**Background**
Research groups that study how people see and reach for things need to place a small light anywhere in front of a seated observer, under computer control. They need a three-axis Cartesian positioning gantry that stands in their laboratory and carries the light. The room has its own door interlock and safety scanner, and the observer sits outside the swept space.

**Goals**
- Move the target 1.6 m sideways, 1.3 m toward the observer, and from 0.5 to 1.8 m above the floor.
- Carry 2 kg at the target, at 1 m/s and 1 m/s² on every axis.
- Return to a commanded place within 0.5 mm.
- Show a red point light, switched at 24 V.
- Hold the target up when power fails, and survive an axis running into its end at 1 m/s with its drive still pushing.

**Constraints**
- The machine and all that it sweeps stay within 3.0 m of width and 3.5 m of depth, under a ceiling of 2.7 m.
- The front is open: nothing joins the two sides of the machine between the observer and the working space.
- Nothing that spans the width stands higher than 0.5 m.
- The target stands at least 0.5 m in front of whatever guides it up and down.
- It weighs 350 kg at most. The concrete floor isn't levelled, but may be drilled.
- Supply: 230 V, single phase, 16 A.
- Volume: ten a year.
- The maker is a small builder of special machines, with turning, milling, welding and sheet-metal work in house or nearby. Its suppliers cover castings, mouldings, printed parts, profiles, gears, coatings, circuit boards and standard motion components.

# The design

### What the view and the room demand

The machine needs a clear front, a low crossing and a target that floats well ahead of its guide. Four load cases size it: 1 m/s² with 2 kg aboard, a runaway into an end at 1 m/s, a power failure, and the mast standing over one rail.

I estimate that X moves 140 kg, Y 60 kg and Z 7.2 kg, payload included.

### A low bridge with a standing mast

An overhead bridge with a hanging ram is the usual gantry. Its bridge would lie above the target's highest place, 1.8 m, and the ram would rise another 1.3 m through it. That makes 3.1 m under a 2.7 m ceiling.

So two floor rails, 2,000 mm apart, carry a low bridge (X). The bridge carries a mast (Y), and the mast's carriage carries an arm (Z). Everything that ties the rails together lies at the rear, or moves with the bridge.

### Rails on an unlevelled floor

Each rail is an aluminium profile, 200 x 35, on four wedge mounts at most 730 mm apart. With the mast over one rail, about 1 kN lies midway between two feet and bends the profile by about 0.2 mm. Ten gantries use 450 kg of it, which suits one run from a die of our own. The profile has grooves along its sides, so clamps can hold it anywhere along its length.

Steel in the same sections would add about 85 kg to the rails and 46 kg to the bridge. That takes the 270 kg estimate past 350 kg.

### A bridge that sags and twists little

The bridge is a stock tube, 200 x 100 x 8, faced to 98 mm. Its second moment is 6.6 million mm⁴, so 60 kg at mid-span bends it by 589 x 2000³ / (48 x 69,000 x 6.6 million) = 0.2 mm. The closed section also resists the mast's fore-and-aft rocking. A 12 mm deck on top carries the Y rails.

### Stopping the mast from nodding

The mast is a flat bar, 110 x 20, which gives the Z rails a true face. Alone it is too limber: 2 kg held 0.72 m in front puts 14 N m on it, and near the top that would bend it by about 4 mm. A welded frame therefore stands behind it: a 10 mm foot, an 8 mm back plate and a 60 x 100 x 4 column. With the column counted alone, the figure falls to about 0.3 mm.

The frame distorts in welding, so the mast's seat is routed afterwards. The mast's two dowels are 1,080 mm apart. One sits in a round hole and the other in a slot, so errors in their spacing don't matter.

### Reaching forward

A 40 x 40 x 3 tube carries the target 632 mm ahead of the Z carriage. A shelf and a gusset hold it up to 205 mm from the carriage. Over the free 427 mm, 20 N bends it by 0.07 mm. The head at its end houses the LED board and also takes other tools.

### Belts, and one module used four times

At 1 m/s, a screw of 40 mm lead turns at 1,500 rev/min. A 25 mm screw 2 m long whirls at about 800. Toothed belts have no such limit.

All four modules share pulleys, shafts, bearings and end blocks. The 22-tooth, 8 mm pulley moves 176 mm a turn, so 1 m/s is 341 rev/min, or 3,410 at a motor behind a 10:1 reducer.

- **X:** 750 W gives 2.39 x 10 x 0.9 / 0.028 = 768 N, and about 12% less at 1 m/s. Acceleration takes 140 N plus friction.
- **Y:** 400 W gives 408 N at rated speed, against 60 N plus friction.
- **Z:** the same motor faces 71 N of weight and 7 N of acceleration. Its brake of 1.3 N m holds 1.3 x 10 / 0.028 = 460 N.

Peak output torque is 39 N m on X and 31 on the others. The reducers are rated at 40 and the couplings at 60.

X and Y run on size 20 ball rails, Z on size 15. The hardest case for the Y guide is an X runaway. The absorbers then push back with 98 J / (0.02 m x 0.8) = 6.1 kN. Less the drive's 1.4 kN, that slows 140 kg at 34 m/s². With the arm at the top, the mast's centre of mass is an estimated 0.9 m up, so its 60 kg tip with about 1.84 kN m. Over rails 140 mm apart that is 6.6 kN a block, against 17.8 kN.

### Keeping the two floor rails together

Two X motors would need electronic matching, and one fault could rack the bridge. One motor with a two-ended reducer turns both pulleys instead, through a 30 x 2 steel tube at the rear. With the mast at the far side, that side needs about 100 N, or 2.8 N m. Over 1,686 mm the tube winds up by 0.0017 rad, which is 0.05 mm at the belt. A fixed guard encloses it.

### Catching a runaway

Limit switches trip 80, 55 and 25 mm before the absorbers on X, Y and Z. The axes should stop from 1 m/s in 70, 43 and 17 mm.

If the drive keeps pushing, hydraulic absorbers take over. X brings 70 J of motion and 1,400 N x 0.02 m = 28 J of drive work to four absorbers of 60 J. An off-centre mast may load one with 41 J. On Y the worst is an estimated 48 of 60 J. On Z, two absorbers of 20 J share about 20 J, rotor included.

### Making ten a year

Castings or mouldings would need tooling for a few dozen copies, so end blocks and carriage plates are milled from 6061, and the deck and the mast are sawn from flat bar and routed. Covers, guards and trays are laser-cut and folded. Drive shafts and idler axles are turned from C45 and ground at their seats. Rails, reducers, motors, belts, absorbers, mounts and switches are bought.

### Cables on the move

Chains follow all three axes. The larger two bend at 45 mm, only 5.6 diameters of the 8 mm power cable, so we need cables sold for five. The Y motor's cables cross the near rail between clips on two standoffs. The machine's power, encoder and signal cables end at a connection box behind the X drive. The servo drives, the controller and the 24 V supply stand in a separate cabinet, which isn't part of this design.

### Putting it together and servicing it

1. Anchor the feet, then level and clamp the near rail.
2. Fit its drive and the cross shaft, then slide the far rail onto the shaft.
3. Fit guides, belts, covers and absorbers.
4. Dowel the bridge to both carriages. Square it by shifting the far rail in its clamps, then tighten everything.
5. Add the deck, the Y module, the back frame, the mast, the arm and the cables.

For a belt change, three screws at each belt free the carriage from the belt's tongue, and it rolls away; on Z it must be locked first, then held by hand as it is let down.

### Check against the brief

- **Travel:** met. Between switches there are 1,831 mm sideways and 1,505 mm forward, with the target 422 to 2,036 mm above the floor.
- **Payload, speed and acceleration:** met by calculation.
- **Return within 0.5 mm:** to be tested. Belts, couplings and mast all add to it.
- **Light:** met by a red LED on 24 V, with a series resistor that isn't drawn.
- **Power failure:** met by the brake while the belt is whole.
- **Runaway:** met by calculation for the absorbers. The welded frame and the Y rails' screws are to be tested: 1.84 kN m puts 57 MPa in the column alone, welding softens 6061, and the 6.6 kN of a block falls on one or two M5 screws.
- **Space:** met, with about 2.6 m of width, 3.0 m of depth and 2.4 m of height swept, without the cabinet.
- **Open front and low crossing:** met. The highest spanning item, the Y cable chain, reaches 412 mm.
- **Target ahead of its guide:** met, 0.63 m.
- **Mass:** met on an estimate of 270 kg. The drawn parts add up to roughly 300 kg, still under 350.
- **Floor:** to be tested. The mounts' range must be compared with each floor.
- **Supply:** not shown yet. The motors are rated at 1,550 W, against 230 x 16 = 3,680 VA, but the drives' losses and power factor and the cabinet's own use must be added before release.

The main weakness is a broken Z belt, because the brake acts through it. The lower absorbers take 40 J, which 71 N gathers in about 0.55 m. A fall from the top brings 120 J. A brass-tipped M6 screw in the Z carriage therefore locks the arm to its rail at whatever height it has stopped. At 3 N m, of which its nylon patch may take 1, it presses with 2 / (0.2 x 0.006 m) = 1.7 kN. With friction taken as 0.1, that holds 170 N against 71; the hold must be measured on the first machine. The screw can't catch a fall in use: that stays open until Z gets a fall brake, or lower absorbers for 120 J. A long 3 mm key with a 3 N m handle must come with each gantry; it isn't in the parts list yet. Z must be run down before anyone enters; where a power failure has left it up, it must be locked from the side before anyone goes beneath, and unlocked before the drives are switched on. Until it is locked, the belt alone holds it. The belt must be inspected at each service, and the lock screw renewed. The free cable loops must also be watched at both ends of X on the first machine.

design.py (build123d, millimetres) builds the pieces and their assembly, and ends with product, the parts list, where each made piece names the folder of its shop programs. Its other words: bodies: what moves as one, the first standing still; joins: how the copies of a body hold; joints: a tree, each at 0 in the pose drawn; stops: copies that meet at the end of a range; couples: gears, screws, belts and cables; followers: pushed along until they touch; cables: drawn only; order: each copy with the way it comes from, and how far; show: about six seconds of the product at work; stands: false if it is held, hung or bolted down; mounted: what a wall, door or bench holds; carries: the load of its use; yearly: how many are made in a year; spec: the ratings, loads, sizes and flows of such a product; drives: what moves each axis; tools: tool points with their payload. Part 1 of 4:

FILE: design.py
"""Three-axis floor gantry: two floor rails (X), a bridge (Y) and a mast (Z) that carries a light target."""
import math
from collections import defaultdict, namedtuple
from contextlib import contextmanager
from dataclasses import dataclass, replace

from build123d import *


UP, DOWN = (0, 0, 1), (0, 0, -1)
PLUS_X, MINUS_X, PLUS_Y, MINUS_Y = (1, 0, 0), (-1, 0, 0), (0, 1, 0), (0, -1, 0)
SIDES = (-1, 1)
STANDING = (Align.CENTER, Align.CENTER, Align.MIN)
HANGING = (Align.CENTER, Align.CENTER, Align.MAX)

# ---------------------------------------------------------------- Screws (ISO 261, 273, 4762, 7380, 10642)
PITCH = {3: 0.5, 4: 0.7, 5: 0.8, 6: 1, 8: 1.25, 14: 1.5, 20: 1.5}  # M14 and M20 are the shock absorbers' fine threads
TAP_DRILL = {3: 2.5, 4: 3.3, 5: 4.2, 6: 5, 8: 6.8, 14: 12.5, 20: 18.5}
CLEAR = {3: 3.4, 4: 4.5, 5: 5.5, 6: 6.6, 8: 9}
CAP_HEAD = {3: (5.5, 2.5), 4: (7, 3), 5: (8.5, 4), 6: (10, 5), 8: (13, 6)}  # head, key
BUTTON_KEY = {3: 2, 4: 2.5, 5: 3, 6: 4}
CONE_HEAD = {4: 9, 6: 13.4}
SINK = {6: 11, 8: 15}
SINK_M8 = 8.5
LEAD_IN, BEND_R = 0.5, 2
DOWEL_D, DOWEL_L, DOWEL_IN, DOWEL_FIT = 6, 20, 12, 0.02  # pressed into one piece, and a slip fit in the other
DOWEL_SLOT = (8, DOWEL_D + 2 * DOWEL_FIT)  # length, width: bridge beam, back plate and arm take their second dowel in a milled slot
TAPPING_D, TAPPING_L, TAPPING_PILOT = 2.9, 6.5, 2.2  # ISO 7049

# ---------------------------------------------------------------- The belt module, the same on all four beams
# In a module x runs from the drive pulley to the idler, y across, and z away from the face that carries the rails.
STRIP_H = 70
AXIS_H = 32  # pulleys' axes
BELT_PITCH, BELT_W, TEETH = 8, 30, 22  # HTD 8M belt
BELT_BACK, BELT_LAND, BELT_TOOTH_H, BELT_TOOTH_TIP = 1.6, 0.7, 3, 2.4
GROOVE_W, GROOVE_DEEP = 5, 3.4
FEED = BELT_PITCH * TEETH  # travel for one turn of the pulley
PITCH_R = FEED / (2 * math.pi)
PULLEY_W, PULLEY_FLANGE_D, PULLEY_FLANGE_T = 38, 60, 2.5  # the hubless form of 22-8M-30
PULLEY_PLAY = 0.02  # bore F7, keyway JS9
RATIO = 10

BLOCK_W, POCKET_W, POCKET_H, POCKET_R = 86, PULLEY_W + 4, 66, 10
BLOCK_SCREW_Y, BLOCK_SINK, BLOCK_DOWEL_Y = 35, 20, 26.5
DRIVE_L, DRIVE_WALL, DRIVE_SCREW_X = 90, 6, (-36, 36)
DRIVE_BEARING = (20, 27, 42, 12)  # 6004: bore, over the inner ring, outside, width
BEARING_Y, END_PLAY, BEARING_COVER_T = 26, 0.2, 4
BORE_CLIP_T, BORE_GROOVE_D, BORE_GROOVE_W = 1.75, 44.5, 1.85  # DIN 472 42 x 1.75
FLANGE_PITCH = 50
IDLER_BACK, IDLER_FRONT, IDLER_WALL, IDLER_SCREW_X = 35, 50, 8, (-25, 28)
IDLER_BEARING = (15, 20.4, 32, 9)  # 6002
WINDOW_W, WINDOW_H, WINDOW_DEEP, WINDOW_R = 68, 20, 10, 4
AXLE_W, AXLE_L, AXLE_HEAD_D, TAKE_UP, TENSION_Y, AXLE_PLAY = 12, 84, 16, 6, 27, 0.2
AXLE_SLOT_L = 2 * TAKE_UP + 11  # between its centres: the take-up, and the length of the head's flats
DRIVE_SPACER = (20.1, 26, BEARING_Y - PULLEY_W / 2)  # bore, outside, length
BEARING_FIT = 0.01  # tight (k5, N7) under the rings that turn, easy (g6) under those that stand still
SPACER_FLANGE = (20, 1.9)
AXLE_SHOULDER = PULLEY_W / 2 + SPACER_FLANGE[1]
IDLER_SPACER = (AXLE_W, IDLER_BEARING[0] - BEARING_FIT, AXLE_SHOULDER)

SHAFT_TAIL, STUB_D, STUB_FROM = -42, 18, 50
CLIP_T, CLIP_GROOVE_D, CLIP_GROOVE_W = 1.2, 19, 1.3  # DIN 471 20 x 1.2
CLIP_AT = BEARING_Y + DRIVE_BEARING[3]
KEY_W, KEY_DEEP, KEY_RISE, PULLEY_KEY_L, STUB_KEY_L = 6, 3.5, 2.8, 25, 14  # DIN 6885 A
KEYWAY_W = KEY_W - 0.02  # P9
Clamp = namedtuple("Clamp", "d screw x seat")  # a slit collar, and where its screw lies
HUB, HUB_L, JAW_GAP = Clamp(55, 6, 20, 5), 18, 18  # jaw coupling, size 24, short hubs
SLIT_TURN = 40  # a keyed hub's screw points at the housing's port
PIN_D, PIN_L = 5, 50  # ISO 8752
COUPLING_L = 2 * HUB_L + JAW_GAP
STUB_TO = STUB_FROM + HUB_L
STUB_KEY_AT = STUB_FROM + HUB_L / 2
HOUSING_W, HOUSING_L, HOUSING_BORE, HOUSING_NECK, HOUSING_FLOOR, SPIGOT_L = 63, 66, 58, 36, 3, 3
HOUSING_PORT_D, HOUSING_PORT_AT, HOUSING_SCREW_HOLE = 25, 21, 5.8
NOSE_D, NOSE_L = DRIVE_BEARING[2] - 0.05, BLOCK_W / 2 - CLIP_AT - END_PLAY  # of housing and cover, which shut the outer rings in
REDUCER_AT = BLOCK_W / 2 + HOUSING_L
REDUCER_FLANGE_T, REDUCER_L, MOTOR_AXIS, MOTOR_FACE = 8, 79, 47, 95
SECOND_COUPLING_AT = REDUCER_AT + REDUCER_L + 4
COLLAR, COLLAR_Z, COLLAR_L = Clamp(40, 5, 14.5, 5), -13.5, 15  # the reducer's clamp on the motor's shaft
CROSS_D, CROSS_WALL = 30, 2
SHAFT_GUARD_D, SHAFT_GUARD_WALL = 50, 2
SHAFT_GUARD_SEAT, GUARD_SPIGOT_D = SHAFT_GUARD_D + 0.3, HOUSING_BORE - 0.2
REDUCER_D = 58
SLEEVE_D, SLEEVE_SEAT, SLEEVE_L, SLEEVE_LAP = 65, REDUCER_D + 0.1, 90, 11  # over the open coupling
SLEEVE_ROOM = SLEEVE_LAP + COUPLING_L + 7

SEAT_DEEP, SEAT_R, RAIL_PITCH, RAIL_GAP = 1.5, 6, 60, 8
RISER_TOP, RISER_LIP, RISER_STEP, RISER_ROWS, RISER_DOWELS = STRIP_H + 5, 3, 45, (-72, -24, 24, 72), 96
TONGUE_AT, TONGUE_T, LUG_H, LUG_GAP, LUG_SCREWS = 61.6, 3, 11, 2, (-14, 0, 14)
LUG_SCREW_Z = TONGUE_AT + 5.8
CLAMP_TEETH, CLAMP_W, CLAMP_T, CLAMP_ROWS, CLAMP_SCREW_Y = 16, 44, 12, (-48, -16, 16, 48), 19
CLAMP_L = CLAMP_TEETH * BELT_PITCH
CHANNEL_W, CHANNEL_DEEP = BELT_W + 1, BELT_BACK + BELT_LAND
COVER_T, COVER_FOOT, COVER_SCREW_IN, COVER_SCREWS, COVER_GAP, GUARD_H = 1.5, 12.5, 9, 3, 0.8, 60
GUARD_SLOT = (5, CLEAR[3])  # length, width: in a guard's foot, under the screws' heads
SWITCH_L, SWITCH_W, SWITCH_PITCH, HOME_IN, LEAD_D, LEAD_CLIPS, LEAD_CLIP_Z = 40, 8, 20, 100, 3, 5, 46
SWITCH_H, SWITCH_FACE = GUARD_H - SWITCH_W / 2, 15  # it senses this far from its middle, at the end away from its lead
LID_LIP, LID_SCREWS, LID_SCREW_END = 16, 12, 15

# Shock absorbers, two at each end of a module; they lie over the rails and reach into the risers' steps (X, Y) or notches (Z)
# Coasting in at 1 m/s, and with the drive's peak force still on, one takes at most 41 J on X, 48 J on Y and 10 J on Z
Absorber = namedtuple("Absorber", "names d length stroke joules rod cap nut piston bush")  # names: of body, rod and lock nut
LARGE_ABSORBER = Absorber(("Shock absorber", "Absorber rod", "Absorber nut"), 20, 90, 20, 60, 6, (16, 8), (24, 6), (10, 6), 16)
SMALL_ABSORBER = Absorber(("Z shock absorber", "Z absorber rod", "Z absorber nut"), 14, 68, 12, 20, 5, (12, 8), (17, 5), (8, 6), 16)
NOTCH_H, NOTCH_R = 22, 5.5  # in each end of a Z riser's web, under the carriage plate's screws
POST_LEDGE = (10, 5)  # width, depth: along a Z post's inner edge, for its screws' heads
LEADS_OVER_POST, LEAD_CLIMB = (66.5, 63, 59.5), (28, 4, -13)  # the Z switches' leads: heights; from the post's face, where they rise, level and turn

# Ball rails of sizes 20 and 15, each with its riser, carriage plate and buffer post
Rail = namedtuple("Rail", "w h waist screw hole head sink")
Block = namedtuple("Block", "top gap w length steel along across deep nipple")
Riser = namedtuple("Riser", "length foot web strike")  # strike: between the faces that meet the buffers
Post = namedtuple("Post", "t w h y screw screw_l rows columns sink seat")  # columns and seat (y, z of the absorber) count outward from its middle
Guide = namedtuple("Guide", "size y spread rail block riser plate post absorber half leads")
WIDE = Guide(20, 70, 180, Rail(20, 17.5, 14.6, 5, 6, 9.5, 8.5), Block(30, 4.6, 44, 77.5, 50.5, 36, 32, 6, 12),
             Riser(260, 7, 22, 168), (300, 200, 15), Post(32, 44, 72, 70, 6, 80, (-8, 8), (-15, 15), 6.5, (0, 58)), LARGE_ABSORBER, 43, (46, 42.5, 39))
NARROW = Guide(15, 47, 116, Rail(15, 15, 11, 4, 4.5, 7.5, 5.3), Block(28, 4.3, 34, 61.4, 39.4, 26, 26, 5, 5.3),
               Riser(180, 8, 16, 80), (210, 120, 12), Post(20, 28, 57, 43, 5, 60, (-5, 5), (-9,), 0, (3, 46)), SMALL_ABSORBER, 28, (SWITCH_H, 49.5, 46))


@dataclass(frozen=True)
class Module:
    axis: str
    guide: Guide
    span: float  # between the pulleys
    at: float  # the carriage's middle, as drawn
    posts: tuple  # the buffer posts' inner faces
    ends: tuple  # of the beam that carries it
    overtravel: float  # from a limit switch to its buffer; with 10 ms to react, X, Y and Z stop from 1 m/s in 70, 43 and 17
    tension: float  # newtons in each run of the belt at rest
    lid: bool = False  # the cover's top is a strip of its own
    rail_gap: float = RAIL_GAP  # from a post to the rail's end

    @property
    def contacts(self):
        """The carriage's middle when it meets the buffers."""
        reach = absorber_reach(self.guide) + self.guide.riser.strike / 2
        return self.posts[0] + reach, self.posts[1] - reach

    @property
    def limits(self):
        """The same when the shock absorbers bottom; the grease nipples are then 9 short of the posts, and 2 on Z."""
        return self.contacts[0] - self.guide.absorber.stroke, self.contacts[1] + self.guide.absorber.stroke

    @property
    def rail_length(self):
        return self.posts[1] - self.posts[0] - 2 * self.rail_gap

    @property
    def rail_screws(self):
        count = int((self.rail_length - self.guide.rail.w) // RAIL_PITCH) + 1
        return [sum(self.posts) / 2 + (k - (count - 1) / 2) * RAIL_PITCH for k in range(count)]

    @property
    def cover_ends(self):
        return DRIVE_L / 2 + COVER_GAP, self.span - IDLER_BACK - COVER_GAP

    @property
    def cover_pitch(self):
        """From one half of the cover to the other."""
        return (self.cover_ends[1] - self.cover_ends[0] + COVER_GAP) / 2

    @property
    def cover_screws(self):
        start = self.cover_ends[0]
        first = spaced(start + DRIVE_L / 2, start + self.cover_pitch - COVER_GAP - DRIVE_L / 2, COVER_SCREWS)
        return first + [x + self.cover_pitch for x in first]

    @property
    def switches(self):
        """The middles of lower limit, home and upper limit switch; the tongue stays over a limit switch to the end of the travel."""
        inside = self.overtravel - CLAMP_L / 2
        faces = self.contacts[0] + inside, self.contacts[0] + inside + HOME_IN, self.contacts[1] - inside
        return [face - SWITCH_FACE for face in faces]


def absorber_nose(guide):
    """How far a shock absorber's body stands out of its post; its tail is flush with the post's back."""
    return guide.absorber.length - guide.post.t


def absorber_reach(guide):
    return absorber_nose(guide) + guide.absorber.stroke + guide.absorber.cap[1]


def spaced(first, last, count):
    return [first + (last - first) * k / (count - 1) for k in range(count)]


def grid(xs, ys, z):
    return [(x, y, z) for y in ys for x in xs]


def pair(apart, middle=0):
    return middle - apart / 2, middle + apart / 2


# No run of a belt goes slack: at the drives' peaks one X belt pulls 1000 N with the mast on its side, the Y belt 1000 N and the Z belt 650 N
X = Module("X", WIDE, 2040, 576, (65, 2070), (-50, 2180), 80, 1200, lid=True)
Y = Module("Y", WIDE, 2328, 296, (69, 2350), (-50, 2383), 55, 1200)
Z_SPAN = 2000
Z_POSTS = (DRIVE_L // 2 + NARROW.post.t, Z_SPAN - IDLER_BACK - NARROW.post.t)  # their backs bear on the dowelled end blocks
Z = Module("Z", NARROW, Z_SPAN, 200, Z_POSTS, (-45, 2050), 25, 800, rail_gap=5)

# ---------------------------------------------------------------- Floor rails and feet
GAUGE = 2000
X_DRIVE_Y = 2220  # the drive pulleys' axes, near the rails' rear ends
FOOT_Y = (75, 805, 1435, 2065)
FLOOR_PLATE, ANCHOR_PITCH = (260, 170, 6), (224, 134)
ANCHOR_D, ANCHOR_HOLE = 12.5, 14  # a size 10 concrete screw: over its thread, and its fixture hole
MOUNT, MOUNT_TOP_T, MOUNT_PITCH = (180, 120, 30), 7, 110
FOOT_SPACER = (150, 70, 30)
SADDLE = (230, 70, 12)
SPACER_Z = FLOOR_PLATE[2] + MOUNT[2] + MOUNT_TOP_T
SADDLE_Z = SPACER_Z + FOOT_SPACER[2]
BEAM_Z = SADDLE_Z + SADDLE[2]
BEAM_W, BEAM_H = 200, 35
BEAM_TOP_T, BEAM_BOTTOM_T, BEAM_WEB_T, BEAM_WEB_Y, BEAM_SIDE_T = 10, 5, 10, 45, 10  # three voids
SLOT_Z, SLOT_H, SLOT_DEEP = 8, 8, 5
TOE_H, TOE_REACH, TOE_PLAY, TOE_SCREW_Y, TOE_PITCH = 15, 4, 0.3, 107.5, 40
HEEL_W, HEEL_H = 3, 0.6
END_CAP_T = 3
STOP, STOP_X = (70, 52, 22), X.posts[1] + WIDE.post.t

# ---------------------------------------------------------------- Bridge
BRIDGE_TUBE_H, BRIDGE_WALL, BRIDGE_FACING = 100, 8, 1  # stock box tube 200 x 100 x 8, faced above and below
BRIDGE_H, BRIDGE_SKIN = BRIDGE_TUBE_H - 2 * BRIDGE_FACING, BRIDGE_WALL - BRIDGE_FACING
END_T, END_TOP, END_TOE, END_R, END_PITCH = 20, 230, 30, 20, 144
END_AT, END_GAP = WIDE.plate[1] / 2 - END_T, 0.8
BRIDGE_OVER = END_AT - END_GAP
BRIDGE_BOLTS = (70, 169)  # their heads lie against the side walls, which take the mast's moment
BRIDGE_ACCESS_D, DECK_ACCESS_D = 14, 9
DECK_T, DECK_SCREW_Y, DECK_SCREWS = 12, 88, 12
DECK_CLEAR_D = 7  # M6, ISO 273 coarse
Y_DRIVE_X = -238
CARRIAGE_TOP = RISER_TOP + WIDE.plate[2]
BRIDGE_Y = X_DRIVE_Y - X.at
BRIDGE_Z = BEAM_Z + BEAM_H + CARRIAGE_TOP
DECK_Z = BRIDGE_Z + BRIDGE_H + DECK_T

# ---------------------------------------------------------------- Mast and its back frame
MAST_W, MAST_T, Z_DRIVE_Z = 110, 20, 345
MAST_X = Y_DRIVE_X + Y.at
MAST_BACK = -105  # from the bridge's middle
MAST_FOOT_T, MAST_FOOT_EAR, MAST_DOWELS = 10, 60, 256
MAST_BOLTS = [(side * x, y) for x, y in ((120, -80), (48, -50), (48, -10), (90, 51)) for side in SIDES]  # beside back plate and column
BACK_Z = DECK_Z + CARRIAGE_TOP + MAST_FOOT_T - Z_DRIVE_Z  # these heights count from the Z drive's axis
BACK_T, BACK_TOP, BACK_KNEE, BACK_TOP_W, BACK_FOOT_W = 8, 1520, 930, 236, 490
BACK_SEAT_W, BACK_SEAT_DEEP = MAST_W + 1, 2  # the mast's seat
BACK_FACE = BACK_SEAT_DEEP - MAST_T
BACK_REAR = BACK_FACE - BACK_T
COLUMN = (60, 100, 4)
MAST_SCREWS = [x + RAIL_PITCH / 2 for x in Z.rail_screws if x < BACK_TOP - RAIL_PITCH][::-4]
MAST_PINS = (MAST_SCREWS[-1] + RAIL_PITCH, MAST_SCREWS[0] - RAIL_PITCH)
RIB_W, RIB_T, RIB_Y, RIB_FROM = 30, 20, -100, 135
RIB_SCREWS = spaced(RIB_FROM + 40, BACK_TOP - 40, 4)

# ---------------------------------------------------------------- Arm and target
TOOL_FACE = RISER_TOP + NARROW.plate[2]
# The lock screw is turned down onto a Z rail through the carriage plate; over a rail screw's hole it bears on that screw's head
LOCK_D, LOCK_L, LOCK_GAP, LOCK_THREAD = 6, 25, 1, 15
LOCK_AT = (0, -NARROW.y, NARROW.rail.h - SEAT_DEEP + LOCK_GAP + LOCK_L)
SHELF_L, SHELF_ROOT, SHELF_TIP, SHELF_T, SHELF_AT, SHELF_PITCH = 205, 110, 80, 12, -101, 50
GUSSET_L, GUSSET_H, GUSSET_T, GUSSET_NOSE, GUSSET_SCREWS = 200, 175, 15, 12, (40, 130)
ARM_W, ARM_WALL, ARM_FROM, ARM_TO, ARM_SCREWS, ARM_DOWELS = 40, 3, 40, 610, (65, 122.5, 180), (80, 195)
HEAD_W, HEAD_T, HEAD_BORE, HEAD_ROOM_D, HEAD_ROOM_DEEP, HEAD_PITCH = 60, 18, 22, 46, 7, 46
HEAD_PIN, HEAD_PIN_D = (25.5, 12), 4  # clocks a tool other than the target plate
TENON_W, TENON_L = ARM_W - 2 * ARM_WALL - 0.3, 30
TARGET = (110, 115, 4)
BOARD, BOARD_R, BOARD_PITCH, BOARD_HOLE = (40, 20, 1.6), 3, 31, 3.2
LED_D, LED_PITCH, LED_HOLE = 5, 2.54, 0.9

# ---------------------------------------------------------------- Cable ways
POWER_D, ENCODER_D, SIGNAL_D, EARTH_D, LAMP_D = 8, 6, 5, 4.5, 4  # thin chain cables with TPE jackets, sold for bends of five diameters where they move and four where they lie still
Chain = namedtuple("Chain", "w h wall pitch r fixed bend moving y floor top")
CHAIN_EAR, CHAIN_EAR_T, CHAIN_END = 12, 6, 10
BRACKET_X, BRACKET_W, BRACKET_T, BRACKET_SCREWS = -128, 40, 6, (55, 85)
Z_BRACKET_X, Z_BRACKET_W, Z_BRACKET_SCREWS = 48, 18, (25, 45)
TRAY_T = 2
X_CHAIN = Chain(80, 25, 4, 30, 45, 1000, 1210, X.at + BRACKET_X, 205, TRAY_T - BEAM_H, CARRIAGE_TOP)
Y_CHAIN = X_CHAIN._replace(fixed=1138, bend=1198, moving=Y.at + BRACKET_X, floor=X_CHAIN.floor + MAST_FOOT_T, top=CARRIAGE_TOP + MAST_FOOT_T)
Z_CHAIN = Chain(22, 15, 3, 20, 40, 1035, 1085, Z.at + Z_BRACKET_X, 90, BACK_FACE + TRAY_T, TOOL_FACE)
TRAY_Y, TRAY_ENDS, TRAY_LIP, TRAY_SCREW_Y = (118, 300), (-45, 1865), 20, (135, 255)
TRAY_PROP_Y = X_DRIVE_Y - TRAY_ENDS[1] + SADDLE[1] / 2 + 5  # a saddle without a foot, under the tray's end
Y_TRAY_W, Y_TRAY_T, Y_TRAY_ENDS, Y_TRAY_LIP = 170, 3, (548, 2178), 30
Y_TRAY_SCREWS = spaced(Y_TRAY_ENDS[0] + 40, Y_TRAY_ENDS[1] - 40, 6)
Y_TRAY_SCREW_Z = Y_CHAIN.floor - 20
TROUGH_W, TROUGH_FROM, TROUGH_SCREWS = 56, 100, (150, 750, 1480)
# The connection box stands on the floor behind the X drive, outside the bridge's sweep: sockets to the rear, glands and earth screws to the front
PANEL_BEHIND, PANEL_D, PANEL_H, PANEL_EAR, PANEL_END_T, PANEL_LID_T = 170, 90, 50, 40, 10, 3
SOCKET_Z, SOCKET_FIRST, SOCKET_PITCH, SOCKET_TAIL = 26, 104, 32, 25
PANEL_WAYS = ("beam", "X signal", "Y power", "Y encoder", "Y signal", "Z signal", "Z encoder", "Z power", "bridge", "tray", "X power", "X encoder")
SOCKET_X = {name: SOCKET_FIRST + k * SOCKET_PITCH for k, name in enumerate(PANEL_WAYS)}
SOCKETS = {f"{axis} {kind}": size for kind, size in (("power", 17), ("encoder", 12), ("signal", 8)) for axis in "XYZ"}  # one size for each voltage
SOCKET_THREAD = {8: 12, 12: 16, 17: 20}  # in the panel
GLAND_THREAD, GLAND_THREAD_L, GLAND_H, GLAND_NUT = 16, 7, 23, (22, 5)
PANEL_END_X = (SOCKET_FIRST - 29, max(SOCKET_X.values()) + 29)
LANES = {"Y power": -30, "Y encoder": -19, "Y signal": -10, "Z signal": -1, "Z encoder": 8, "Z power": 19, "bridge": 30}  # in the X chain
BOX, BOX_SCREWS, BOX_PORT_PITCH, BOX_PORT_Z = (50, 46, 32), ((-10, -17), (10, 17)), 14, (9, 23)
X_BOX = Pos(260, 146, X_CHAIN.floor)
Y_BOX = Pos(278, BEAM_W / 2, -DECK_T - BRIDGE_H / 2) * Rot(-90, 0, 0)
Z_BOX = Pos(500, Z_CHAIN.y, Z_CHAIN.floor)
PLUGS = {8: (10, 28), 12: (15, 42), 17: (22, 48)}  # thread: outside, length
PORT_L, PORT_THREAD_L = 9, 7
CLINCH = {4: (5.4, 7.9), 5: (6.4, 8.7)}  # self-clinching nuts: shank, body
# Earth screws: x runs along the wire, and z out of the face
PANEL_EARTH = [Plane((SOCKET_X[name], 0, SOCKET_Z), UP, MINUS_Y) for name in ("beam", "bridge", "tray")]
CABINET_EARTH = Plane((SOCKET_X["bridge"], PANEL_D, SOCKET_Z), UP, PLUS_Y)
BEAM_EARTH = Plane((-10, BEAM_W / 2, -14), MINUS_X, PLUS_Y)
X_TRAY_EARTH = Plane((0, 286, X_CHAIN.floor), MINUS_X, UP)
Y_TRAY_EARTH = Plane((Y_TRAY_ENDS[0] + 65, 125, Y_CHAIN.floor), MINUS_X, UP)
BRIDGE_EARTH = [Plane((x, BEAM_W / 2, z), way, PLUS_Y) for x, z, way in ((540, -75, MINUS_X), (368, -40, PLUS_X), (458, -26, PLUS_X))]  # from the box, to the mast, to the tray
FOOT_EARTH = Plane((BRACKET_X - 45, -30, MAST_FOOT_T), PLUS_Y, UP)
TERMINAL_T, TERMINAL_L, TERMINAL_D = 1, 19, 6.5
TOOTHED_WASHER, SPRING_WASHER = (5.3, 10, 0.6), (5.3, 11, 1.2)  # DIN 6798 A and DIN 6796, drawn pressed flat
P_CLIP_D, P_CLIP_T, P_CLIP_AT = 5, 1.2, (TERMINAL_L + 12, 10, 0)
P_CLIP_GRAMS = {POWER_D: 0.75, ENCODER_D: 0.65, SIGNAL_D: 0.6}  # the nylon P-clips of the cables on the bridge, by their size
P_CLIP_W, P_CLIP_BEND, P_CLIP_GAP, P_CLIP_HOLE, P_CLIP_TO_SCREW = 10, 1, 0.2, 4.4, 8
P_CLIP_LEGS = 2 * P_CLIP_T + P_CLIP_GAP
P_CLIP_WASHER = (4.3, 9, 0.8)  # ISO 7089
# The Y motor's cables cross the near rail taut, in clips that lie back to back on two standoffs in the deck's rear edge
STANDOFFS = [Plane((x, BEAM_W / 2, -DECK_T / 2), MINUS_X, PLUS_Y) for x in (260, -40)]
STANDOFF_M, STANDOFF_AF, STANDOFF_L, STANDOFF_THREAD_L = 4, 7, 40, 8
STANDOFF_UNDERCUT = 1.5 * PITCH[STANDOFF_M]
STANDOFF_STRAIGHTS = {POWER_D: (40, 40), ENCODER_D: (30, 55)}  # to the cable's corners before the first clip and after the last
# The mast's cables are clipped side by side where they come onto the Y tray
TRAY_CLIP_IN, TRAY_CLIP_PITCH, TRAY_CLIP_STRAIGHT = 12, 22, 30
TRAY_CLIPS = {d: (Y_TRAY_ENDS[0] + TRAY_CLIP_IN, Y_CHAIN.y + k * TRAY_CLIP_PITCH, Y_CHAIN.floor) for k, d in enumerate(P_CLIP_GRAMS)}
GROMMET_AT, GROMMET_HOLE, PLUG_HOLE = (405, 145, BACK_FACE), 14, 30  # in the back plate

Servo = namedtuple("Servo", "w spigot circle screw flange shaft shaft_l length brake")
X_SERVO = Servo(80, 70, 90, 6, 10, 19, 35, 95, 0)  # 750 W
Y_SERVO = Servo(60, 50, 70, 5, 8, 14, 30, 85, 0)  # 400 W
Z_SERVO = Y_SERVO._replace(brake=35)
ENCODER_L, POWER_PORT_IN = 26, 20
Z_PLUG_X = (MOTOR_FACE + Z_SERVO.length - POWER_PORT_IN, MOTOR_FACE + Z_SERVO.length + Z_SERVO.brake + ENCODER_L / 2)

# ---------------------------------------------------------------- Where the modules lie
NEAR = Pos(0, X_DRIVE_Y, BEAM_Z + BEAM_H) * Rot(0, 0, -90)
FAR = Pos(GAUGE, 0, 0) * NEAR
PANEL_AT = Pos(0, X_DRIVE_Y + PANEL_BEHIND, 0)
BRIDGE = Pos(Y_DRIVE_X, BRIDGE_Y, DECK_Z)
MAST = Plane((MAST_X, BRIDGE_Y + MAST_BACK - MAST_T, Z_DRIVE_Z), x_dir=UP, z_dir=MINUS_Y).location


# ================================================================ Shared features
@dataclass(frozen=True)
class Holes:
    """Like holes that enter at the given points. A blind thread is drilled three pitches deeper, a blind reamed hole 2."""
    d: float
    points: list
    depth: float
    way: tuple = DOWN
    tapped: bool = False
    blind: bool = False
    reamed: bool = False
    sink: tuple = None  # counterbore: diameter, depth
    cone: float = 0  # countersink
    slot: float = 0  # a slot's overall length, along x

    @property
    def drill(self):
        return TAP_DRILL[self.d] if self.tapped else round(self.d - 0.2, 1) if self.reamed else self.d

    @property
    def drill_depth(self):
        return self.depth + (0 if not self.blind else 3 * PITCH[self.d] if self.tapped else 2)


def tapped(d, points, depth, way=DOWN, blind=False):
    return Holes(d, points, depth, way, tapped=True, blind=blind)


def clear(d, points, depth, way=DOWN, sink=0, cone=False):
    return Holes(CLEAR[d], points, depth, way, sink=(SINK[d], sink) if sink else None, cone=CONE_HEAD[d] if cone else 0)


def dowelled(points, depth=0, way=DOWN, tight=False):
    """Reamed for a dowel: through the given depth, or else blind."""
    return Holes(round(DOWEL_D + (-DOWEL_FIT if tight else DOWEL_FIT), 2), points, depth or DOWEL_IN + 1, way, blind=not depth, reamed=True)


def hole_and_slots(holes, length, width):
    """Of a row along x the first hole stays round and sets the place; the others are slots."""
    return [replace(holes, points=holes.points[:1]), replace(holes, points=holes.points[1:], d=width, slot=length)]


def earth_points(*seats):
    return [tuple(seat.origin) for seat in seats]


def clip_points(*seats):
    return [spot(seat.location, P_CLIP_AT) for seat in seats]


def facing(point, way):
    return Plane(origin=point, z_dir=way).location


def cut_holes(*sets):
    """Cuts sets of holes in the part that is being built."""
    for holes in sets:
        if holes.slot:
            with BuildSketch(*[Plane(point, x_dir=PLUS_X, z_dir=holes.way) for point in holes.points]) as slots:
                SlotOverall(holes.slot, holes.d)
            extrude(slots.sketch, amount=holes.depth, dir=holes.way, mode=Mode.SUBTRACT)
            continue
        r = holes.d / 2
        outline = [(0, 0), (r, 0)]
        if holes.sink:
            outline = [(0, 0), (holes.sink[0] / 2, 0), (holes.sink[0] / 2, holes.sink[1]), (r, holes.sink[1])]
        if holes.cone:
            outline = [(0, 0), (holes.cone / 2, 0), (r, holes.cone / 2 - r)]
        outline.append((r, holes.depth))
        if holes.blind:
            core = holes.drill / 2
            outline += [(core, holes.depth), (core, holes.drill_depth), (0, holes.drill_depth)]
        else:
            outline.append((0, holes.depth))
        cutter = turned(outline)
        with Locations(*[facing(point, holes.way) for point in holes.points]):
            add(cutter, mode=Mode.SUBTRACT)


def turned(outline):
    """The solid that an outline of (radius, z) sweeps about z."""
    with BuildPart() as solid:
        with BuildSketch(Plane.XZ):
            with BuildLine():
                Polyline(*outline, close=True)
            make_face()
        revolve(axis=Axis.Z)
    return solid.part


def ring(bore, outside, length):
    with BuildPart() as solid:
        Cylinder(outside / 2, length, align=STANDING)
        Hole(bore / 2)
    return solid.part


def plate(outline, t, holes, r=0, z=0):
    """A flat piece with rounded corners and its holes."""
    with BuildPart() as solid:
        with BuildSketch(Plane.XY.offset(z)) as sketch:
            Polygon(*outline, align=None)
            if r:
                fillet(sketch.vertices(), r)
        extrude(amount=t, dir=UP)
        cut_holes(*holes)
    return solid.part


def oblong(xs, ys):
    return [(xs[0], ys[0]), (xs[1], ys[0]), (xs[1], ys[1]), (xs[0], ys[1])]


Folded = namedtuple("Folded", "plane ends web flanges t")  # the web lies on the plane, with a flange at y = 0 and at y = web


def bend_radius(sheet):
    return max(BEND_R, sheet.t)


def folded(sheet, holes):
    """An angle or channel from the brake."""
    first, second = sheet.flanges
    web, t, r = sheet.web, sheet.t, bend_radius(sheet)
    outline = [(t, t), (t, first), (0, first), (0, 0), (web, 0)]
    outline += [(web, second), (web - t, second), (web - t, t)] if second else [(web, t)]
    across = Plane(sheet.plane.origin, x_dir=sheet.plane.y_dir, z_dir=sheet.plane.x_dir)
    with BuildPart() as solid:
        with BuildSketch(across.offset(sheet.ends[0])) as section:
            Polygon(*outline, align=None)
            for outer, inner in [((0, 0), (t, t)), ((web, 0), (web - t, t))][:2 if second else 1]:
                fillet(section.vertices().sort_by_distance(inner)[0], r)
                fillet(section.vertices().sort_by_distance(outer)[0], r + t)
        extrude(amount=sheet.ends[1] - sheet.ends[0], dir=sheet.plane.x_dir)
        cut_holes(*holes)
    return solid.part


def spot(place, point):
    """A point of a frame, in the frame around it."""
    return tuple(round(v, 3) for v in (place * Pos(point)).position)


def heading(place, way):
    """A direction of a frame, in the frame around it."""
    return tuple(round(v, 6) for v in (place * Pos(way)).position - place.position)


# ================================================================ Feet
ANCHOR_HOLES = Holes(ANCHOR_HOLE, grid(pair(ANCHOR_PITCH[0]), pair(ANCHOR_PITCH[1]), FLOOR_PLATE[2]), FLOOR_PLATE[2])
MOUNT_HOLES = clear(6, grid(pair(MOUNT_PITCH), [0], 0), FLOOR_PLATE[2], UP, cone=True)
FLOOR_PLATE_HOLES = [ANCHOR_HOLES, MOUNT_HOLES]
FOOT_SPACER_HOLES = [clear(8, grid(pair(MOUNT_PITCH / 2), [0], FOOT_SPACER[2]), FOOT_SPACER[2])]
SADDLE_HOLES = [clear(8, grid(pair(MOUNT_PITCH / 2), [0], SADDLE[2]), SADDLE[2], sink=SINK_M8),
                tapped(6, grid(pair(2 * TOE_SCREW_Y), pair(TOE_PITCH), SADDLE[2]), SADDLE[2])]
TRAY_SADDLE_ENDS = (-SADDLE[0] / 2, TRAY_SCREW_Y[1] + 15)
TRAY_SADDLE_HOLES = SADDLE_HOLES + [tapped(5, grid(TRAY_SCREW_Y, [0], SADDLE[2]), SADDLE[2])]
BEAM_CLAMP_HOLES = [clear(6, grid([TOE_SCREW_Y], pair(TOE_PITCH), TOE_H), TOE_H)]


def make_floor_plate():
    return plate(oblong(pair(FLOOR_PLATE[0]), pair(FLOOR_PLATE[1])), FLOOR_PLATE[2], FLOOR_PLATE_HOLES, r=3)


def make_foot_spacer():
    return plate(oblong(pair(FOOT_SPACER[0]), pair(FOOT_SPACER[1])), FOOT_SPACER[2], FOOT_SPACER_HOLES)


def make_saddle():
    return plate(oblong(pair(SADDLE[0]), pair(SADDLE[1])), SADDLE[2], SADDLE_HOLES)


def make_tray_saddle():
    """A saddle that runs on under the cable tray."""
    return plate(oblong(TRAY_SADDLE_ENDS, pair(SADDLE[1])), SADDLE[2], TRAY_SADDLE_HOLES)


def make_beam_clamp():
    """It stands on its heel, so that the screws draw its toe down in the slot along the floor beam's side."""
    with BuildPart() as clamp:
        with BuildSketch():
            Polygon(*oblong((BEAM_W / 2 - TOE_REACH, SADDLE[0] / 2), pair(SADDLE[1])), align=None)
        extrude(amount=TOE_H)
        Box(BEAM_W + 2 * TOE_PLAY, SADDLE[1], SLOT_Z, align=STANDING, mode=Mode.SUBTRACT)
        Box(SADDLE[0] - 2 * HEEL_W, SADDLE[1], HEEL_H, align=STANDING, mode=Mode.SUBTRACT)
        cut_holes(*BEAM_CLAMP_HOLES)
    return clamp.part


# ================================================================ Beams
def rail_seats(module):
    """Two shallow seats; each rail lies against the inner shoulder of its own."""
    guide = module.guide
    with BuildSketch() as seats:
        with Locations(*[(sum(module.posts) / 2, side * (guide.y + 1)) for side in SIDES]):
            RectangleRounded(module.rail_length + 2 * SEAT_R + 2, guide.rail.w + 2, SEAT_R)
    return seats.sketch


def block_dowels(rows, at=0):
    """Under two opposite corners of an end block."""
    return [(at + x, side * BLOCK_DOWEL_Y, 0) for x, side in zip(rows, SIDES)]


def post_columns(post):
    """Across the beam, the screws of both posts."""
    return sorted(side * (post.y + y) for side in SIDES for y in post.columns)


def module_holes(module, wall):
    """The threads for rails, end blocks, buffer posts, cover and guard, and the end blocks' dowel holes; the small threads are blind in the thick mast."""
    guide, post, blind = module.guide, module.guide.post, wall > DECK_T
    small = DECK_T + 1 if blind else wall
    blocks = [*DRIVE_SCREW_X, *[module.span + x for x in IDLER_SCREW_X]]
    posts = [face + side * post.t / 2 + row for face, side in zip(module.posts, SIDES) for row in post.rows]
    return [tapped(guide.rail.screw, grid(module.rail_screws, pair(2 * guide.y), -SEAT_DEEP), small - SEAT_DEEP, blind=blind),
            tapped(6, grid(blocks, pair(2 * BLOCK_SCREW_Y), 0), wall),
            tapped(post.screw, grid(posts, post_columns(post), 0), small, blind=blind),
            tapped(3, grid(module.cover_screws, pair(2 * (guide.half - COVER_SCREW_IN)), 0), 8 if blind else wall, blind=blind),
            dowelled(block_dowels(DRIVE_SCREW_X) + block_dowels(IDLER_SCREW_X, module.span), wall)]


END_CAP_SCREW_Z = -(BEAM_H + BEAM_TOP_T - BEAM_BOTTOM_T) / 2
FLOOR_BEAM_HOLES = module_holes(X, BEAM_TOP_T) + [
    tapped(6, grid([STOP_X + STOP[0] / 2], post_columns(WIDE.post), 0), BEAM_TOP_T),
    tapped(5, earth_points(BEAM_EARTH), BEAM_SIDE_T, MINUS_Y)] + [
    tapped(4, grid([end], pair(2 * BEAM_WEB_Y), END_CAP_SCREW_Z), 12, way, blind=True) for end, way in zip(X.ends, (PLUS_X, MINUS_X))]
END_CAP_HOLES = [clear(4, grid(pair(2 * BEAM_WEB_Y), [END_CAP_SCREW_Z], END_CAP_T), END_CAP_T)]


def floor_beam_section():
    """The maker's own profile, from one hollow die; a year's gantries take a run of 450 kg."""
    void_h = BEAM_H - BEAM_TOP_T - BEAM_BOTTOM_T
    inner, outer = BEAM_WEB_Y + BEAM_WEB_T / 2, BEAM_W / 2 - BEAM_SIDE_T
    with BuildSketch() as section:
        Rectangle(BEAM_W, BEAM_H, align=(Align.CENTER, Align.MAX))
        with Locations(*[(side * BEAM_W / 2, SLOT_Z + SLOT_H / 2 - BEAM_H) for side in SIDES]):
            Rectangle(2 * SLOT_DEEP, SLOT_H, mode=Mode.SUBTRACT)
        fillet(section.vertices(), 0.5)
        with Locations((0, END_CAP_SCREW_Z)):
            RectangleRounded(2 * BEAM_WEB_Y - BEAM_WEB_T, void_h, 1.5, mode=Mode.SUBTRACT)
            with GridLocations(inner + outer, 0, 2, 1):
                RectangleRounded(outer - inner, void_h, 1.5, mode=Mode.SUBTRACT)
    return section.sketch


def make_floor_beam():
    section, seats = floor_beam_section(), rail_seats(X)
    with BuildPart() as beam:
        extrude(Plane.YZ.offset(X.ends[0]) * section, amount=X.ends[1] - X.ends[0], dir=PLUS_X)
        extrude(seats, amount=SEAT_DEEP, dir=DOWN, mode=Mode.SUBTRACT)
        cut_holes(*FLOOR_BEAM_HOLES)
    return beam.part


def make_end_cap():
    return plate(oblong(pair(BEAM_W), (-BEAM_H, 0)), END_CAP_T, END_CAP_HOLES, r=1)


BRIDGE_ENDS = (-BRIDGE_OVER - Y_DRIVE_X, GAUGE + BRIDGE_OVER - Y_DRIVE_X)
BRIDGE_BOLT_X = pair(BRIDGE_BOLTS[0], -Y_DRIVE_X) + pair(BRIDGE_BOLTS[0], GAUGE - Y_DRIVE_X)
DECK_SCREW_X = spaced(BRIDGE_ENDS[0] + 15, BRIDGE_ENDS[1] - 15, DECK_SCREWS)
BRIDGE_DOWEL_X = (-Y_DRIVE_X, GAUGE - Y_DRIVE_X)
BRIDGE_BOLT_HOLES = clear(8, grid(BRIDGE_BOLT_X, pair(BRIDGE_BOLTS[1]), -DECK_T - BRIDGE_H), BRIDGE_SKIN, UP)
BRIDGE_DOWEL_SEATS = hole_and_slots(dowelled(grid(BRIDGE_DOWEL_X, [0], -DECK_T), BRIDGE_SKIN), *DOWEL_SLOT)  # for the deck
BRIDGE_HOLES = [BRIDGE_BOLT_HOLES,
                Holes(BRIDGE_ACCESS_D, grid(BRIDGE_BOLT_X, pair(BRIDGE_BOLTS[1]), -DECK_T), BRIDGE_SKIN),  # for the driver
                tapped(6, grid(DECK_SCREW_X, pair(2 * DECK_SCREW_Y), -DECK_T), BRIDGE_SKIN),
                dowelled(grid(BRIDGE_DOWEL_X, [0], -DECK_T - BRIDGE_H), BRIDGE_SKIN, UP),
                tapped(5, earth_points(*BRIDGE_EARTH), BRIDGE_WALL, MINUS_Y), tapped(4, clip_points(*BRIDGE_EARTH[:2]), BRIDGE_WALL, MINUS_Y),
                tapped(4, grid(Y_TRAY_SCREWS, [BEAM_W / 2], Y_TRAY_SCREW_Z) + [spot(Y_BOX, (x, y, 0)) for x, y in BOX_SCREWS], BRIDGE_WALL, MINUS_Y)]
DECK_SCREW_HOLES = replace(clear(6, grid(DECK_SCREW_X, pair(2 * DECK_SCREW_Y), 0), DECK_T, sink=6.5), d=DECK_CLEAR_D)
DECK_DOWEL_HOLES = dowelled(grid(BRIDGE_DOWEL_X, [0], 0), DECK_T, tight=True)
STANDOFF_HOLES = replace(tapped(STANDOFF_M, [tuple(seat.origin) for seat in STANDOFFS], STANDOFF_THREAD_L + 1.5, MINUS_Y, blind=True), cone=STANDOFF_M + LEAD_IN)
DECK_HOLES = module_holes(Y, DECK_T) + [DECK_SCREW_HOLES, DECK_DOWEL_HOLES, STANDOFF_HOLES,
                                        Holes(DECK_ACCESS_D, grid(BRIDGE_BOLT_X, pair(BRIDGE_BOLTS[1]), 0), DECK_T)]  # a key reaches the bridge's screws beside the rails
MAST_PIN_HOLES = dowelled(grid(MAST_PINS, [-NARROW.y], -SEAT_DEEP), MAST_T - SEAT_DEEP, tight=True)
MAST_HOLES = module_holes(Z, MAST_T) + [tapped(6, grid(MAST_SCREWS, pair(2 * NARROW.y), -SEAT_DEEP), MAST_T - SEAT_DEEP), MAST_PIN_HOLES]
BRIDGE_END_HOLES = [tapped(8, grid(pair(END_PITCH), [0], END_T / 2), 18, PLUS_Y, blind=True)]


def make_bridge_beam():
    with BuildPart() as beam:
        with BuildSketch(Plane.YZ.offset(BRIDGE_ENDS[0])):
            with Locations((0, -DECK_T - BRIDGE_H / 2)):
                Rectangle(BEAM_W, BRIDGE_H)
                Rectangle(BEAM_W - 2 * BRIDGE_WALL, BRIDGE_H - 2 * BRIDGE_SKIN, mode=Mode.SUBTRACT)
        extrude(amount=BRIDGE_ENDS[1] - BRIDGE_ENDS[0])
        cut_holes(*BRIDGE_DOWEL_SEATS, *BRIDGE_HOLES)
    return beam.part

def make_bridge_end():
    """Closes the bridge beam and props the deck's overhang."""
    foot, top = WIDE.plate[0] / 2, END_TOP / 2
    with BuildPart() as end:
        with BuildSketch() as outline:
            Polygon((-foot, 0), (foot, 0), (foot, END_TOE), (top, BRIDGE_H), (-top, BRIDGE_H), (-foot, END_TOE), align=None)
            fillet(outline.vertices().filter_by_position(Axis.Y, END_TOE, BRIDGE_H), END_R)
            fillet(outline.vertices().group_by(Axis.Y)[0], 3)
        extrude(amount=END_T)
        cut_holes(*BRIDGE_END_HOLES)
    return end.part


def flat_beam(module, width, t, holes):
    seats = rail_seats(module)
    with BuildPart() as beam:
        with BuildSketch():
            Polygon(*oblong(module.ends, pair(width)), align=None)
        extrude(amount=-t)
        extrude(seats, amount=SEAT_DEEP, dir=DOWN, mode=Mode.SUBTRACT)
        cut_holes(*holes)
    return beam.part


def make_deck():
    return flat_beam(Y, BEAM_W, DECK_T, DECK_HOLES)


def make_mast():
    return flat_beam(Z, MAST_W, MAST_T, MAST_HOLES)


# ================================================================ The mast's welded back frame
def chain_ears(chain, x, z):
    return grid([x], pair(chain.w + CHAIN_EAR, chain.y), z)


MAST_FOOT_HOLES = [clear(8, [(x, y, MAST_FOOT_T) for x, y in MAST_BOLTS], MAST_FOOT_T),
                   dowelled(grid(pair(MAST_DOWELS), [0], MAST_FOOT_T), MAST_FOOT_T),  # after welding, from the carriage plate's jig
                   tapped(5, grid([BRACKET_X], BRACKET_SCREWS, MAST_FOOT_T) + earth_points(FOOT_EARTH), MAST_FOOT_T), tapped(4, clip_points(FOOT_EARTH), MAST_FOOT_T)]
TROUGH_POINTS = ([(x, Z_CHAIN.y) for x in TROUGH_SCREWS] + [p[:2] for p in chain_ears(Z_CHAIN, Z_CHAIN.fixed, 0)]
                 + [spot(Z_BOX, (x, y, 0))[:2] for x, y in BOX_SCREWS])
BACK_SEAT_HOLES = [clear(6, grid(MAST_SCREWS, pair(2 * NARROW.y), -MAST_T), BACK_T - BACK_SEAT_DEEP),
                   *hole_and_slots(dowelled(grid(MAST_PINS, [-NARROW.y], -MAST_T), BACK_T - BACK_SEAT_DEEP), *DOWEL_SLOT)]
BACK_HOLES = [clear(6, grid(RIB_SCREWS, [RIB_Y], BACK_REAR), BACK_T, UP),
              tapped(4, [(x, y, BACK_FACE) for x, y in TROUGH_POINTS], BACK_T),
              Holes(PLUG_HOLE, grid(Z_PLUG_X, [REDUCER_AT + MOTOR_AXIS], BACK_FACE), BACK_T), Holes(GROMMET_HOLE, [GROMMET_AT], BACK_T)]
RIB_HOLES = [tapped(6, grid(RIB_SCREWS, [RIB_Y], BACK_FACE), 13.5, UP, blind=True)]


def make_mast_foot():
    wide, narrow, rear = BACK_FOOT_W / 2, WIDE.plate[0] / 2, WIDE.plate[1] / 2
    ear = MAST_BACK + MAST_FOOT_EAR
    return plate([(-wide, MAST_BACK), (wide, MAST_BACK), (wide, ear), (narrow, rear), (-narrow, rear), (-wide, ear)], MAST_FOOT_T, MAST_FOOT_HOLES, r=2)


def make_back_plate():
    """The frame is welded in a fixture and straightened to 1; the mast's seat is then routed flat, and square to the foot as that is bolted down."""
    wide, narrow = BACK_FOOT_W / 2, BACK_TOP_W / 2
    outline = [(BACK_Z, -wide), (BACK_KNEE, -narrow), (BACK_TOP, -narrow), (BACK_TOP, narrow), (BACK_KNEE, narrow), (BACK_Z, wide)]
    blank = plate(outline, BACK_T, BACK_HOLES, r=2, z=BACK_REAR)
    with BuildPart() as back:
        add(blank)
        with Locations((0, 0, BACK_FACE)):
            Box(BACK_TOP, BACK_SEAT_W, BACK_SEAT_DEEP, align=(Align.MIN, Align.CENTER, Align.MAX), mode=Mode.SUBTRACT)
        cut_holes(*BACK_SEAT_HOLES)
    return back.part


def make_column():
    width, depth, wall = COLUMN
    with BuildPart() as column:
        with BuildSketch():
            Rectangle(width, depth)
            Rectangle(width - 2 * wall, depth - 2 * wall, mode=Mode.SUBTRACT)
        extrude(amount=BACK_TOP - BACK_Z)
    return column.part


def make_edge_rib():
    return plate(oblong((RIB_FROM, BACK_TOP), pair(RIB_W, RIB_Y)), RIB_T, RIB_HOLES, z=BACK_FACE)


# ================================================================ Drive end
DRIVE_BLOCK_HOLES = [clear(6, grid(DRIVE_SCREW_X, pair(2 * BLOCK_SCREW_Y), STRIP_H), STRIP_H, sink=BLOCK_SINK), dowelled(block_dowels(DRIVE_SCREW_X), way=UP, tight=True)] + [
    tapped(d, [(x, side * BLOCK_W / 2, z) for x in pair(FLANGE_PITCH) for z in heights], depth, (0, -side, 0), blind=True)
    for side in SIDES for d, heights, depth in ((5, pair(FLANGE_PITCH, AXIS_H), 17.5), (4, [AXIS_H], 8.5))]
HOUSING_PORT = facing((0, -HOUSING_W / 2, HOUSING_PORT_AT), MINUS_Y)  # for the hub's clamp screw, and to see the jaws mesh
HOUSING_HOLES = [Holes(HOUSING_SCREW_HOLE, grid(pair(FLANGE_PITCH), pair(FLANGE_PITCH), HOUSING_L), HOUSING_L), clear(4, grid(pair(FLANGE_PITCH), [0], 0), HOUSING_FLOOR, UP),
                 Holes(HOUSING_PORT_D, [tuple(HOUSING_PORT.position)], 8, PLUS_Y)]
BEARING_COVER_HOLES = [clear(5, grid(pair(FLANGE_PITCH), pair(FLANGE_PITCH), BEARING_COVER_T), BEARING_COVER_T)]
SHAFT_D = DRIVE_BEARING[0] + BEARING_FIT
KEYWAYS = ((0, PULLEY_KEY_L, DRIVE_BEARING[0] / 2 - KEY_DEEP), (STUB_KEY_AT, STUB_KEY_L, STUB_D / 2 - KEY_DEEP))  # middle, length, floor


def pulley_pocket(start, end):
    with BuildSketch() as pocket:
        with Locations(((start + end) / 2, 0)):
            RectangleRounded(end - start, POCKET_W, POCKET_R)
    return pocket.sketch


def drive_pocket():
    return pulley_pocket(DRIVE_WALL - DRIVE_L / 2, DRIVE_L / 2 + POCKET_R + 2)


def make_drive_block():
    """Carries the drive pulley between two 6004 bearings in one H7 bore. Either side takes the coupling housing,
    which shuts its bearing in against a bore circlip; the bearing under the cover floats."""
    pocket, seat = drive_pocket(), DRIVE_BEARING[2] / 2
    half = [(seat, BLOCK_W / 2 - LEAD_IN), (seat + LEAD_IN, BLOCK_W / 2), (0, BLOCK_W / 2)]
    bore = turned([(r, -z) for r, z in half[::-1]] + half)
    with BuildPart() as block:
        with BuildSketch():
            RectangleRounded(DRIVE_L, BLOCK_W, 1)
        extrude(amount=STRIP_H)
        extrude(pocket, amount=POCKET_H, dir=UP, mode=Mode.SUBTRACT)
        with Locations(facing((0, 0, AXIS_H), PLUS_Y)):
            add(bore, mode=Mode.SUBTRACT)
            with Locations(*[(0, 0, z) for z in pair(2 * BEARING_Y - BORE_GROOVE_W)]):
                Cylinder(BORE_GROOVE_D / 2, BORE_GROOVE_W, mode=Mode.SUBTRACT)
        cut_holes(*DRIVE_BLOCK_HOLES)
    return block.part


def make_drive_shaft():
    """Its collar stops the pulley on one side, and the locating bearing on the other."""
    with BuildPart() as shaft:
        with Locations((0, 0, SHAFT_TAIL)):
            Cylinder(SHAFT_D / 2, STUB_FROM - SHAFT_TAIL, align=STANDING)
        chamfer(shaft.edges().filter_by(GeomType.CIRCLE), LEAD_IN)
        with Locations((0, 0, PULLEY_W / 2)):
            Cylinder(DRIVE_SPACER[1] / 2, DRIVE_SPACER[2], align=STANDING)
        with Locations((0, 0, STUB_FROM)):
            Cylinder(STUB_D / 2, HUB_L, align=STANDING)
        chamfer(shaft.faces().sort_by(Axis.Z)[-1].edges(), LEAD_IN)
        with BuildSketch(Plane.XZ):
            with Locations(*[(CLIP_GROOVE_D / 2, side * (CLIP_AT + CLIP_GROOVE_W / 2)) for side in SIDES]):
                Rectangle(2, CLIP_GROOVE_W, align=(Align.MIN, Align.CENTER))
        revolve(axis=Axis.Z, mode=Mode.SUBTRACT)
        for middle, length, floor in KEYWAYS:
            with BuildSketch(Plane.YZ.offset(floor)):
                with Locations((0, middle)):
                    SlotOverall(length, KEYWAY_W, rotation=90)
            extrude(amount=KEY_W, mode=Mode.SUBTRACT)
    return shaft.part


def make_drive_spacer():
    return ring(*DRIVE_SPACER)


def make_bearing_cover():
    with BuildPart() as cover:
        with BuildSketch():
            RectangleRounded(HOUSING_W, HOUSING_W, 4)
        extrude(amount=BEARING_COVER_T)
        Cylinder(NOSE_D / 2, NOSE_L, align=HANGING)
        chamfer(cover.faces().sort_by(Axis.Z)[0].edges(), LEAD_IN)
        Cylinder(HOUSING_NECK / 2, NOSE_L, align=HANGING, mode=Mode.SUBTRACT)
        cut_holes(*BEARING_COVER_HOLES)
    return cover.part


def make_coupling_housing():
    """Its nose centres in the bearing seat, two screws through its floor hold it there, and its bore centres the reducer."""
    with BuildPart() as housing:
        with BuildSketch():
            RectangleRounded(HOUSING_W, HOUSING_W, 4)
        extrude(amount=HOUSING_L)
        Cylinder(NOSE_D / 2, NOSE_L, align=HANGING)
        chamfer(housing.faces().sort_by(Axis.Z)[0].edges(), LEAD_IN)
        with Locations((0, 0, HOUSING_L)):
            CounterBoreHole(HOUSING_NECK / 2, HOUSING_BORE / 2, HOUSING_L - HOUSING_FLOOR)
        chamfer(housing.faces().sort_by(Axis.Z)[-1].inner_wires()[0].edges(), LEAD_IN)
        cut_holes(*HOUSING_HOLES)
    return housing.part


CROSS_FROM = SECOND_COUPLING_AT + COUPLING_L - HUB_L
CROSS_L = GAUGE - (STUB_TO + JAW_GAP) - CROSS_FROM
CROSS_HOLES = [Holes(PIN_D, [(0, CROSS_D / 2, z) for z in (HUB_L / 2, CROSS_L - HUB_L / 2)], CROSS_D, MINUS_Y)]
SHAFT_GUARD_FROM = REDUCER_AT + REDUCER_L - SLEEVE_LAP + SLEEVE_ROOM
SHAFT_GUARD_L = GAUGE - REDUCER_AT - SHAFT_GUARD_FROM
SLEEVE_HOLES = [tapped(3, [(0, -SLEEVE_D / 2, z)], (SLEEVE_D - d) / 2, PLUS_Y)
                for z, d in ((SLEEVE_L - SLEEVE_LAP / 2, REDUCER_D), ((SLEEVE_L - SLEEVE_ROOM) / 2, SHAFT_GUARD_D))]
FLANGE_HOLES = clear(5, grid(pair(FLANGE_PITCH), pair(FLANGE_PITCH), REDUCER_FLANGE_T), REDUCER_FLANGE_T)


def make_cross_shaft():
    # Turns the far rail's pulley with the near one, through two hubs that are clamped and pinned; it lies behind the bridge
    with BuildPart() as shaft:
        Cylinder(CROSS_D / 2, CROSS_L, align=STANDING)
        Hole(CROSS_D / 2 - CROSS_WALL)
        cut_holes(*CROSS_HOLES)
    return shaft.part


def make_shaft_guard():
    # Stands still round the whole cross shaft, from the coupling sleeve to the guard flange
    return ring(SHAFT_GUARD_D - 2 * SHAFT_GUARD_WALL, SHAFT_GUARD_D, SHAFT_GUARD_L)


def make_guard_flange():
    # Closes the far coupling housing, where the others have their reducer, and carries the shaft guard
    with BuildPart() as flange:
        with BuildSketch():
            RectangleRounded(HOUSING_W, HOUSING_W, 4)
        extrude(amount=REDUCER_FLANGE_T)
        Cylinder(GUARD_SPIGOT_D / 2, SPIGOT_L, align=HANGING)
        chamfer(flange.faces().sort_by(Axis.Z)[0].edges(), LEAD_IN)
        with Locations((0, 0, REDUCER_FLANGE_T)):
            CounterBoreHole(SHAFT_GUARD_D / 2 - SHAFT_GUARD_WALL, SHAFT_GUARD_SEAT / 2, REDUCER_FLANGE_T)
        chamfer(flange.faces().sort_by(Axis.Z)[-1].inner_wires()[0].edges(), LEAD_IN)
        cut_holes(FLANGE_HOLES)
    return flange.part


def make_coupling_sleeve():
    # Encloses the cross shaft's near coupling, and carries the shaft guard
    with BuildPart() as sleeve:
        Cylinder(SLEEVE_D / 2, SLEEVE_L, align=STANDING)
        with Locations((0, 0, SLEEVE_L)):
            CounterBoreHole(SHAFT_GUARD_SEAT / 2, SLEEVE_SEAT / 2, SLEEVE_ROOM)
        chamfer(sleeve.faces().sort_by(Axis.Z)[0].edges() + sleeve.faces().sort_by(Axis.Z)[-1].edges(), LEAD_IN)
        cut_holes(*SLEEVE_HOLES)
    return sleeve.part


# ================================================================ Idler end
TENSION_HOLES = clear(5, grid([IDLER_FRONT - WINDOW_DEEP], pair(2 * TENSION_Y), AXIS_H), IDLER_FRONT - WINDOW_DEEP - AXLE_SLOT_L / 2, MINUS_X)
IDLER_BLOCK_HOLES = [clear(6, grid(IDLER_SCREW_X, pair(2 * BLOCK_SCREW_Y), STRIP_H), STRIP_H, sink=BLOCK_SINK), TENSION_HOLES,
                     dowelled(block_dowels(IDLER_SCREW_X), way=UP, tight=True)]
AXLE_D = AXLE_W - 0.03
AXLE_HOLES = [tapped(5, [(d / 2, 0, side * TENSION_Y)], d, MINUS_X) for d, side in zip((AXLE_D, AXLE_HEAD_D), SIDES)]


def idler_pocket():
    return pulley_pocket(-IDLER_BACK - POCKET_R - 2, IDLER_FRONT - IDLER_WALL)


def axle_slot():
    with BuildSketch(Plane.XZ) as slot:
        with Locations((0, AXIS_H)):
            SlotCenterToCenter(AXLE_SLOT_L, AXLE_W + AXLE_PLAY)
    return slot.sketch


def idler_window():
    with BuildSketch(Plane.YZ.offset(IDLER_FRONT)) as window:
        with Locations((0, AXIS_H)):
            RectangleRounded(WINDOW_W, WINDOW_H, WINDOW_R)
    return window.sketch


def make_idler_block():
    """The axle slides in its cheeks; two screws, whose heads lie in the window, draw the belt to its module's tension."""
    pocket, slot, window = idler_pocket(), axle_slot(), idler_window()
    with BuildPart() as block:
        with BuildSketch():
            with Locations(((IDLER_FRONT - IDLER_BACK) / 2, 0)):
                RectangleRounded(IDLER_FRONT + IDLER_BACK, BLOCK_W, 1)
        extrude(amount=STRIP_H)
        extrude(pocket, amount=POCKET_H, dir=UP, mode=Mode.SUBTRACT)
        extrude(slot, amount=BLOCK_W, both=True, mode=Mode.SUBTRACT)
        chamfer([edge for cheek in block.faces().filter_by(Axis.Y).sort_by(Axis.Y)[::3] for edge in cheek.inner_wires()[0].edges()], LEAD_IN)
        extrude(window, amount=WINDOW_DEEP, dir=MINUS_X, mode=Mode.SUBTRACT)
        cut_holes(*IDLER_BLOCK_HOLES)
    return block.part
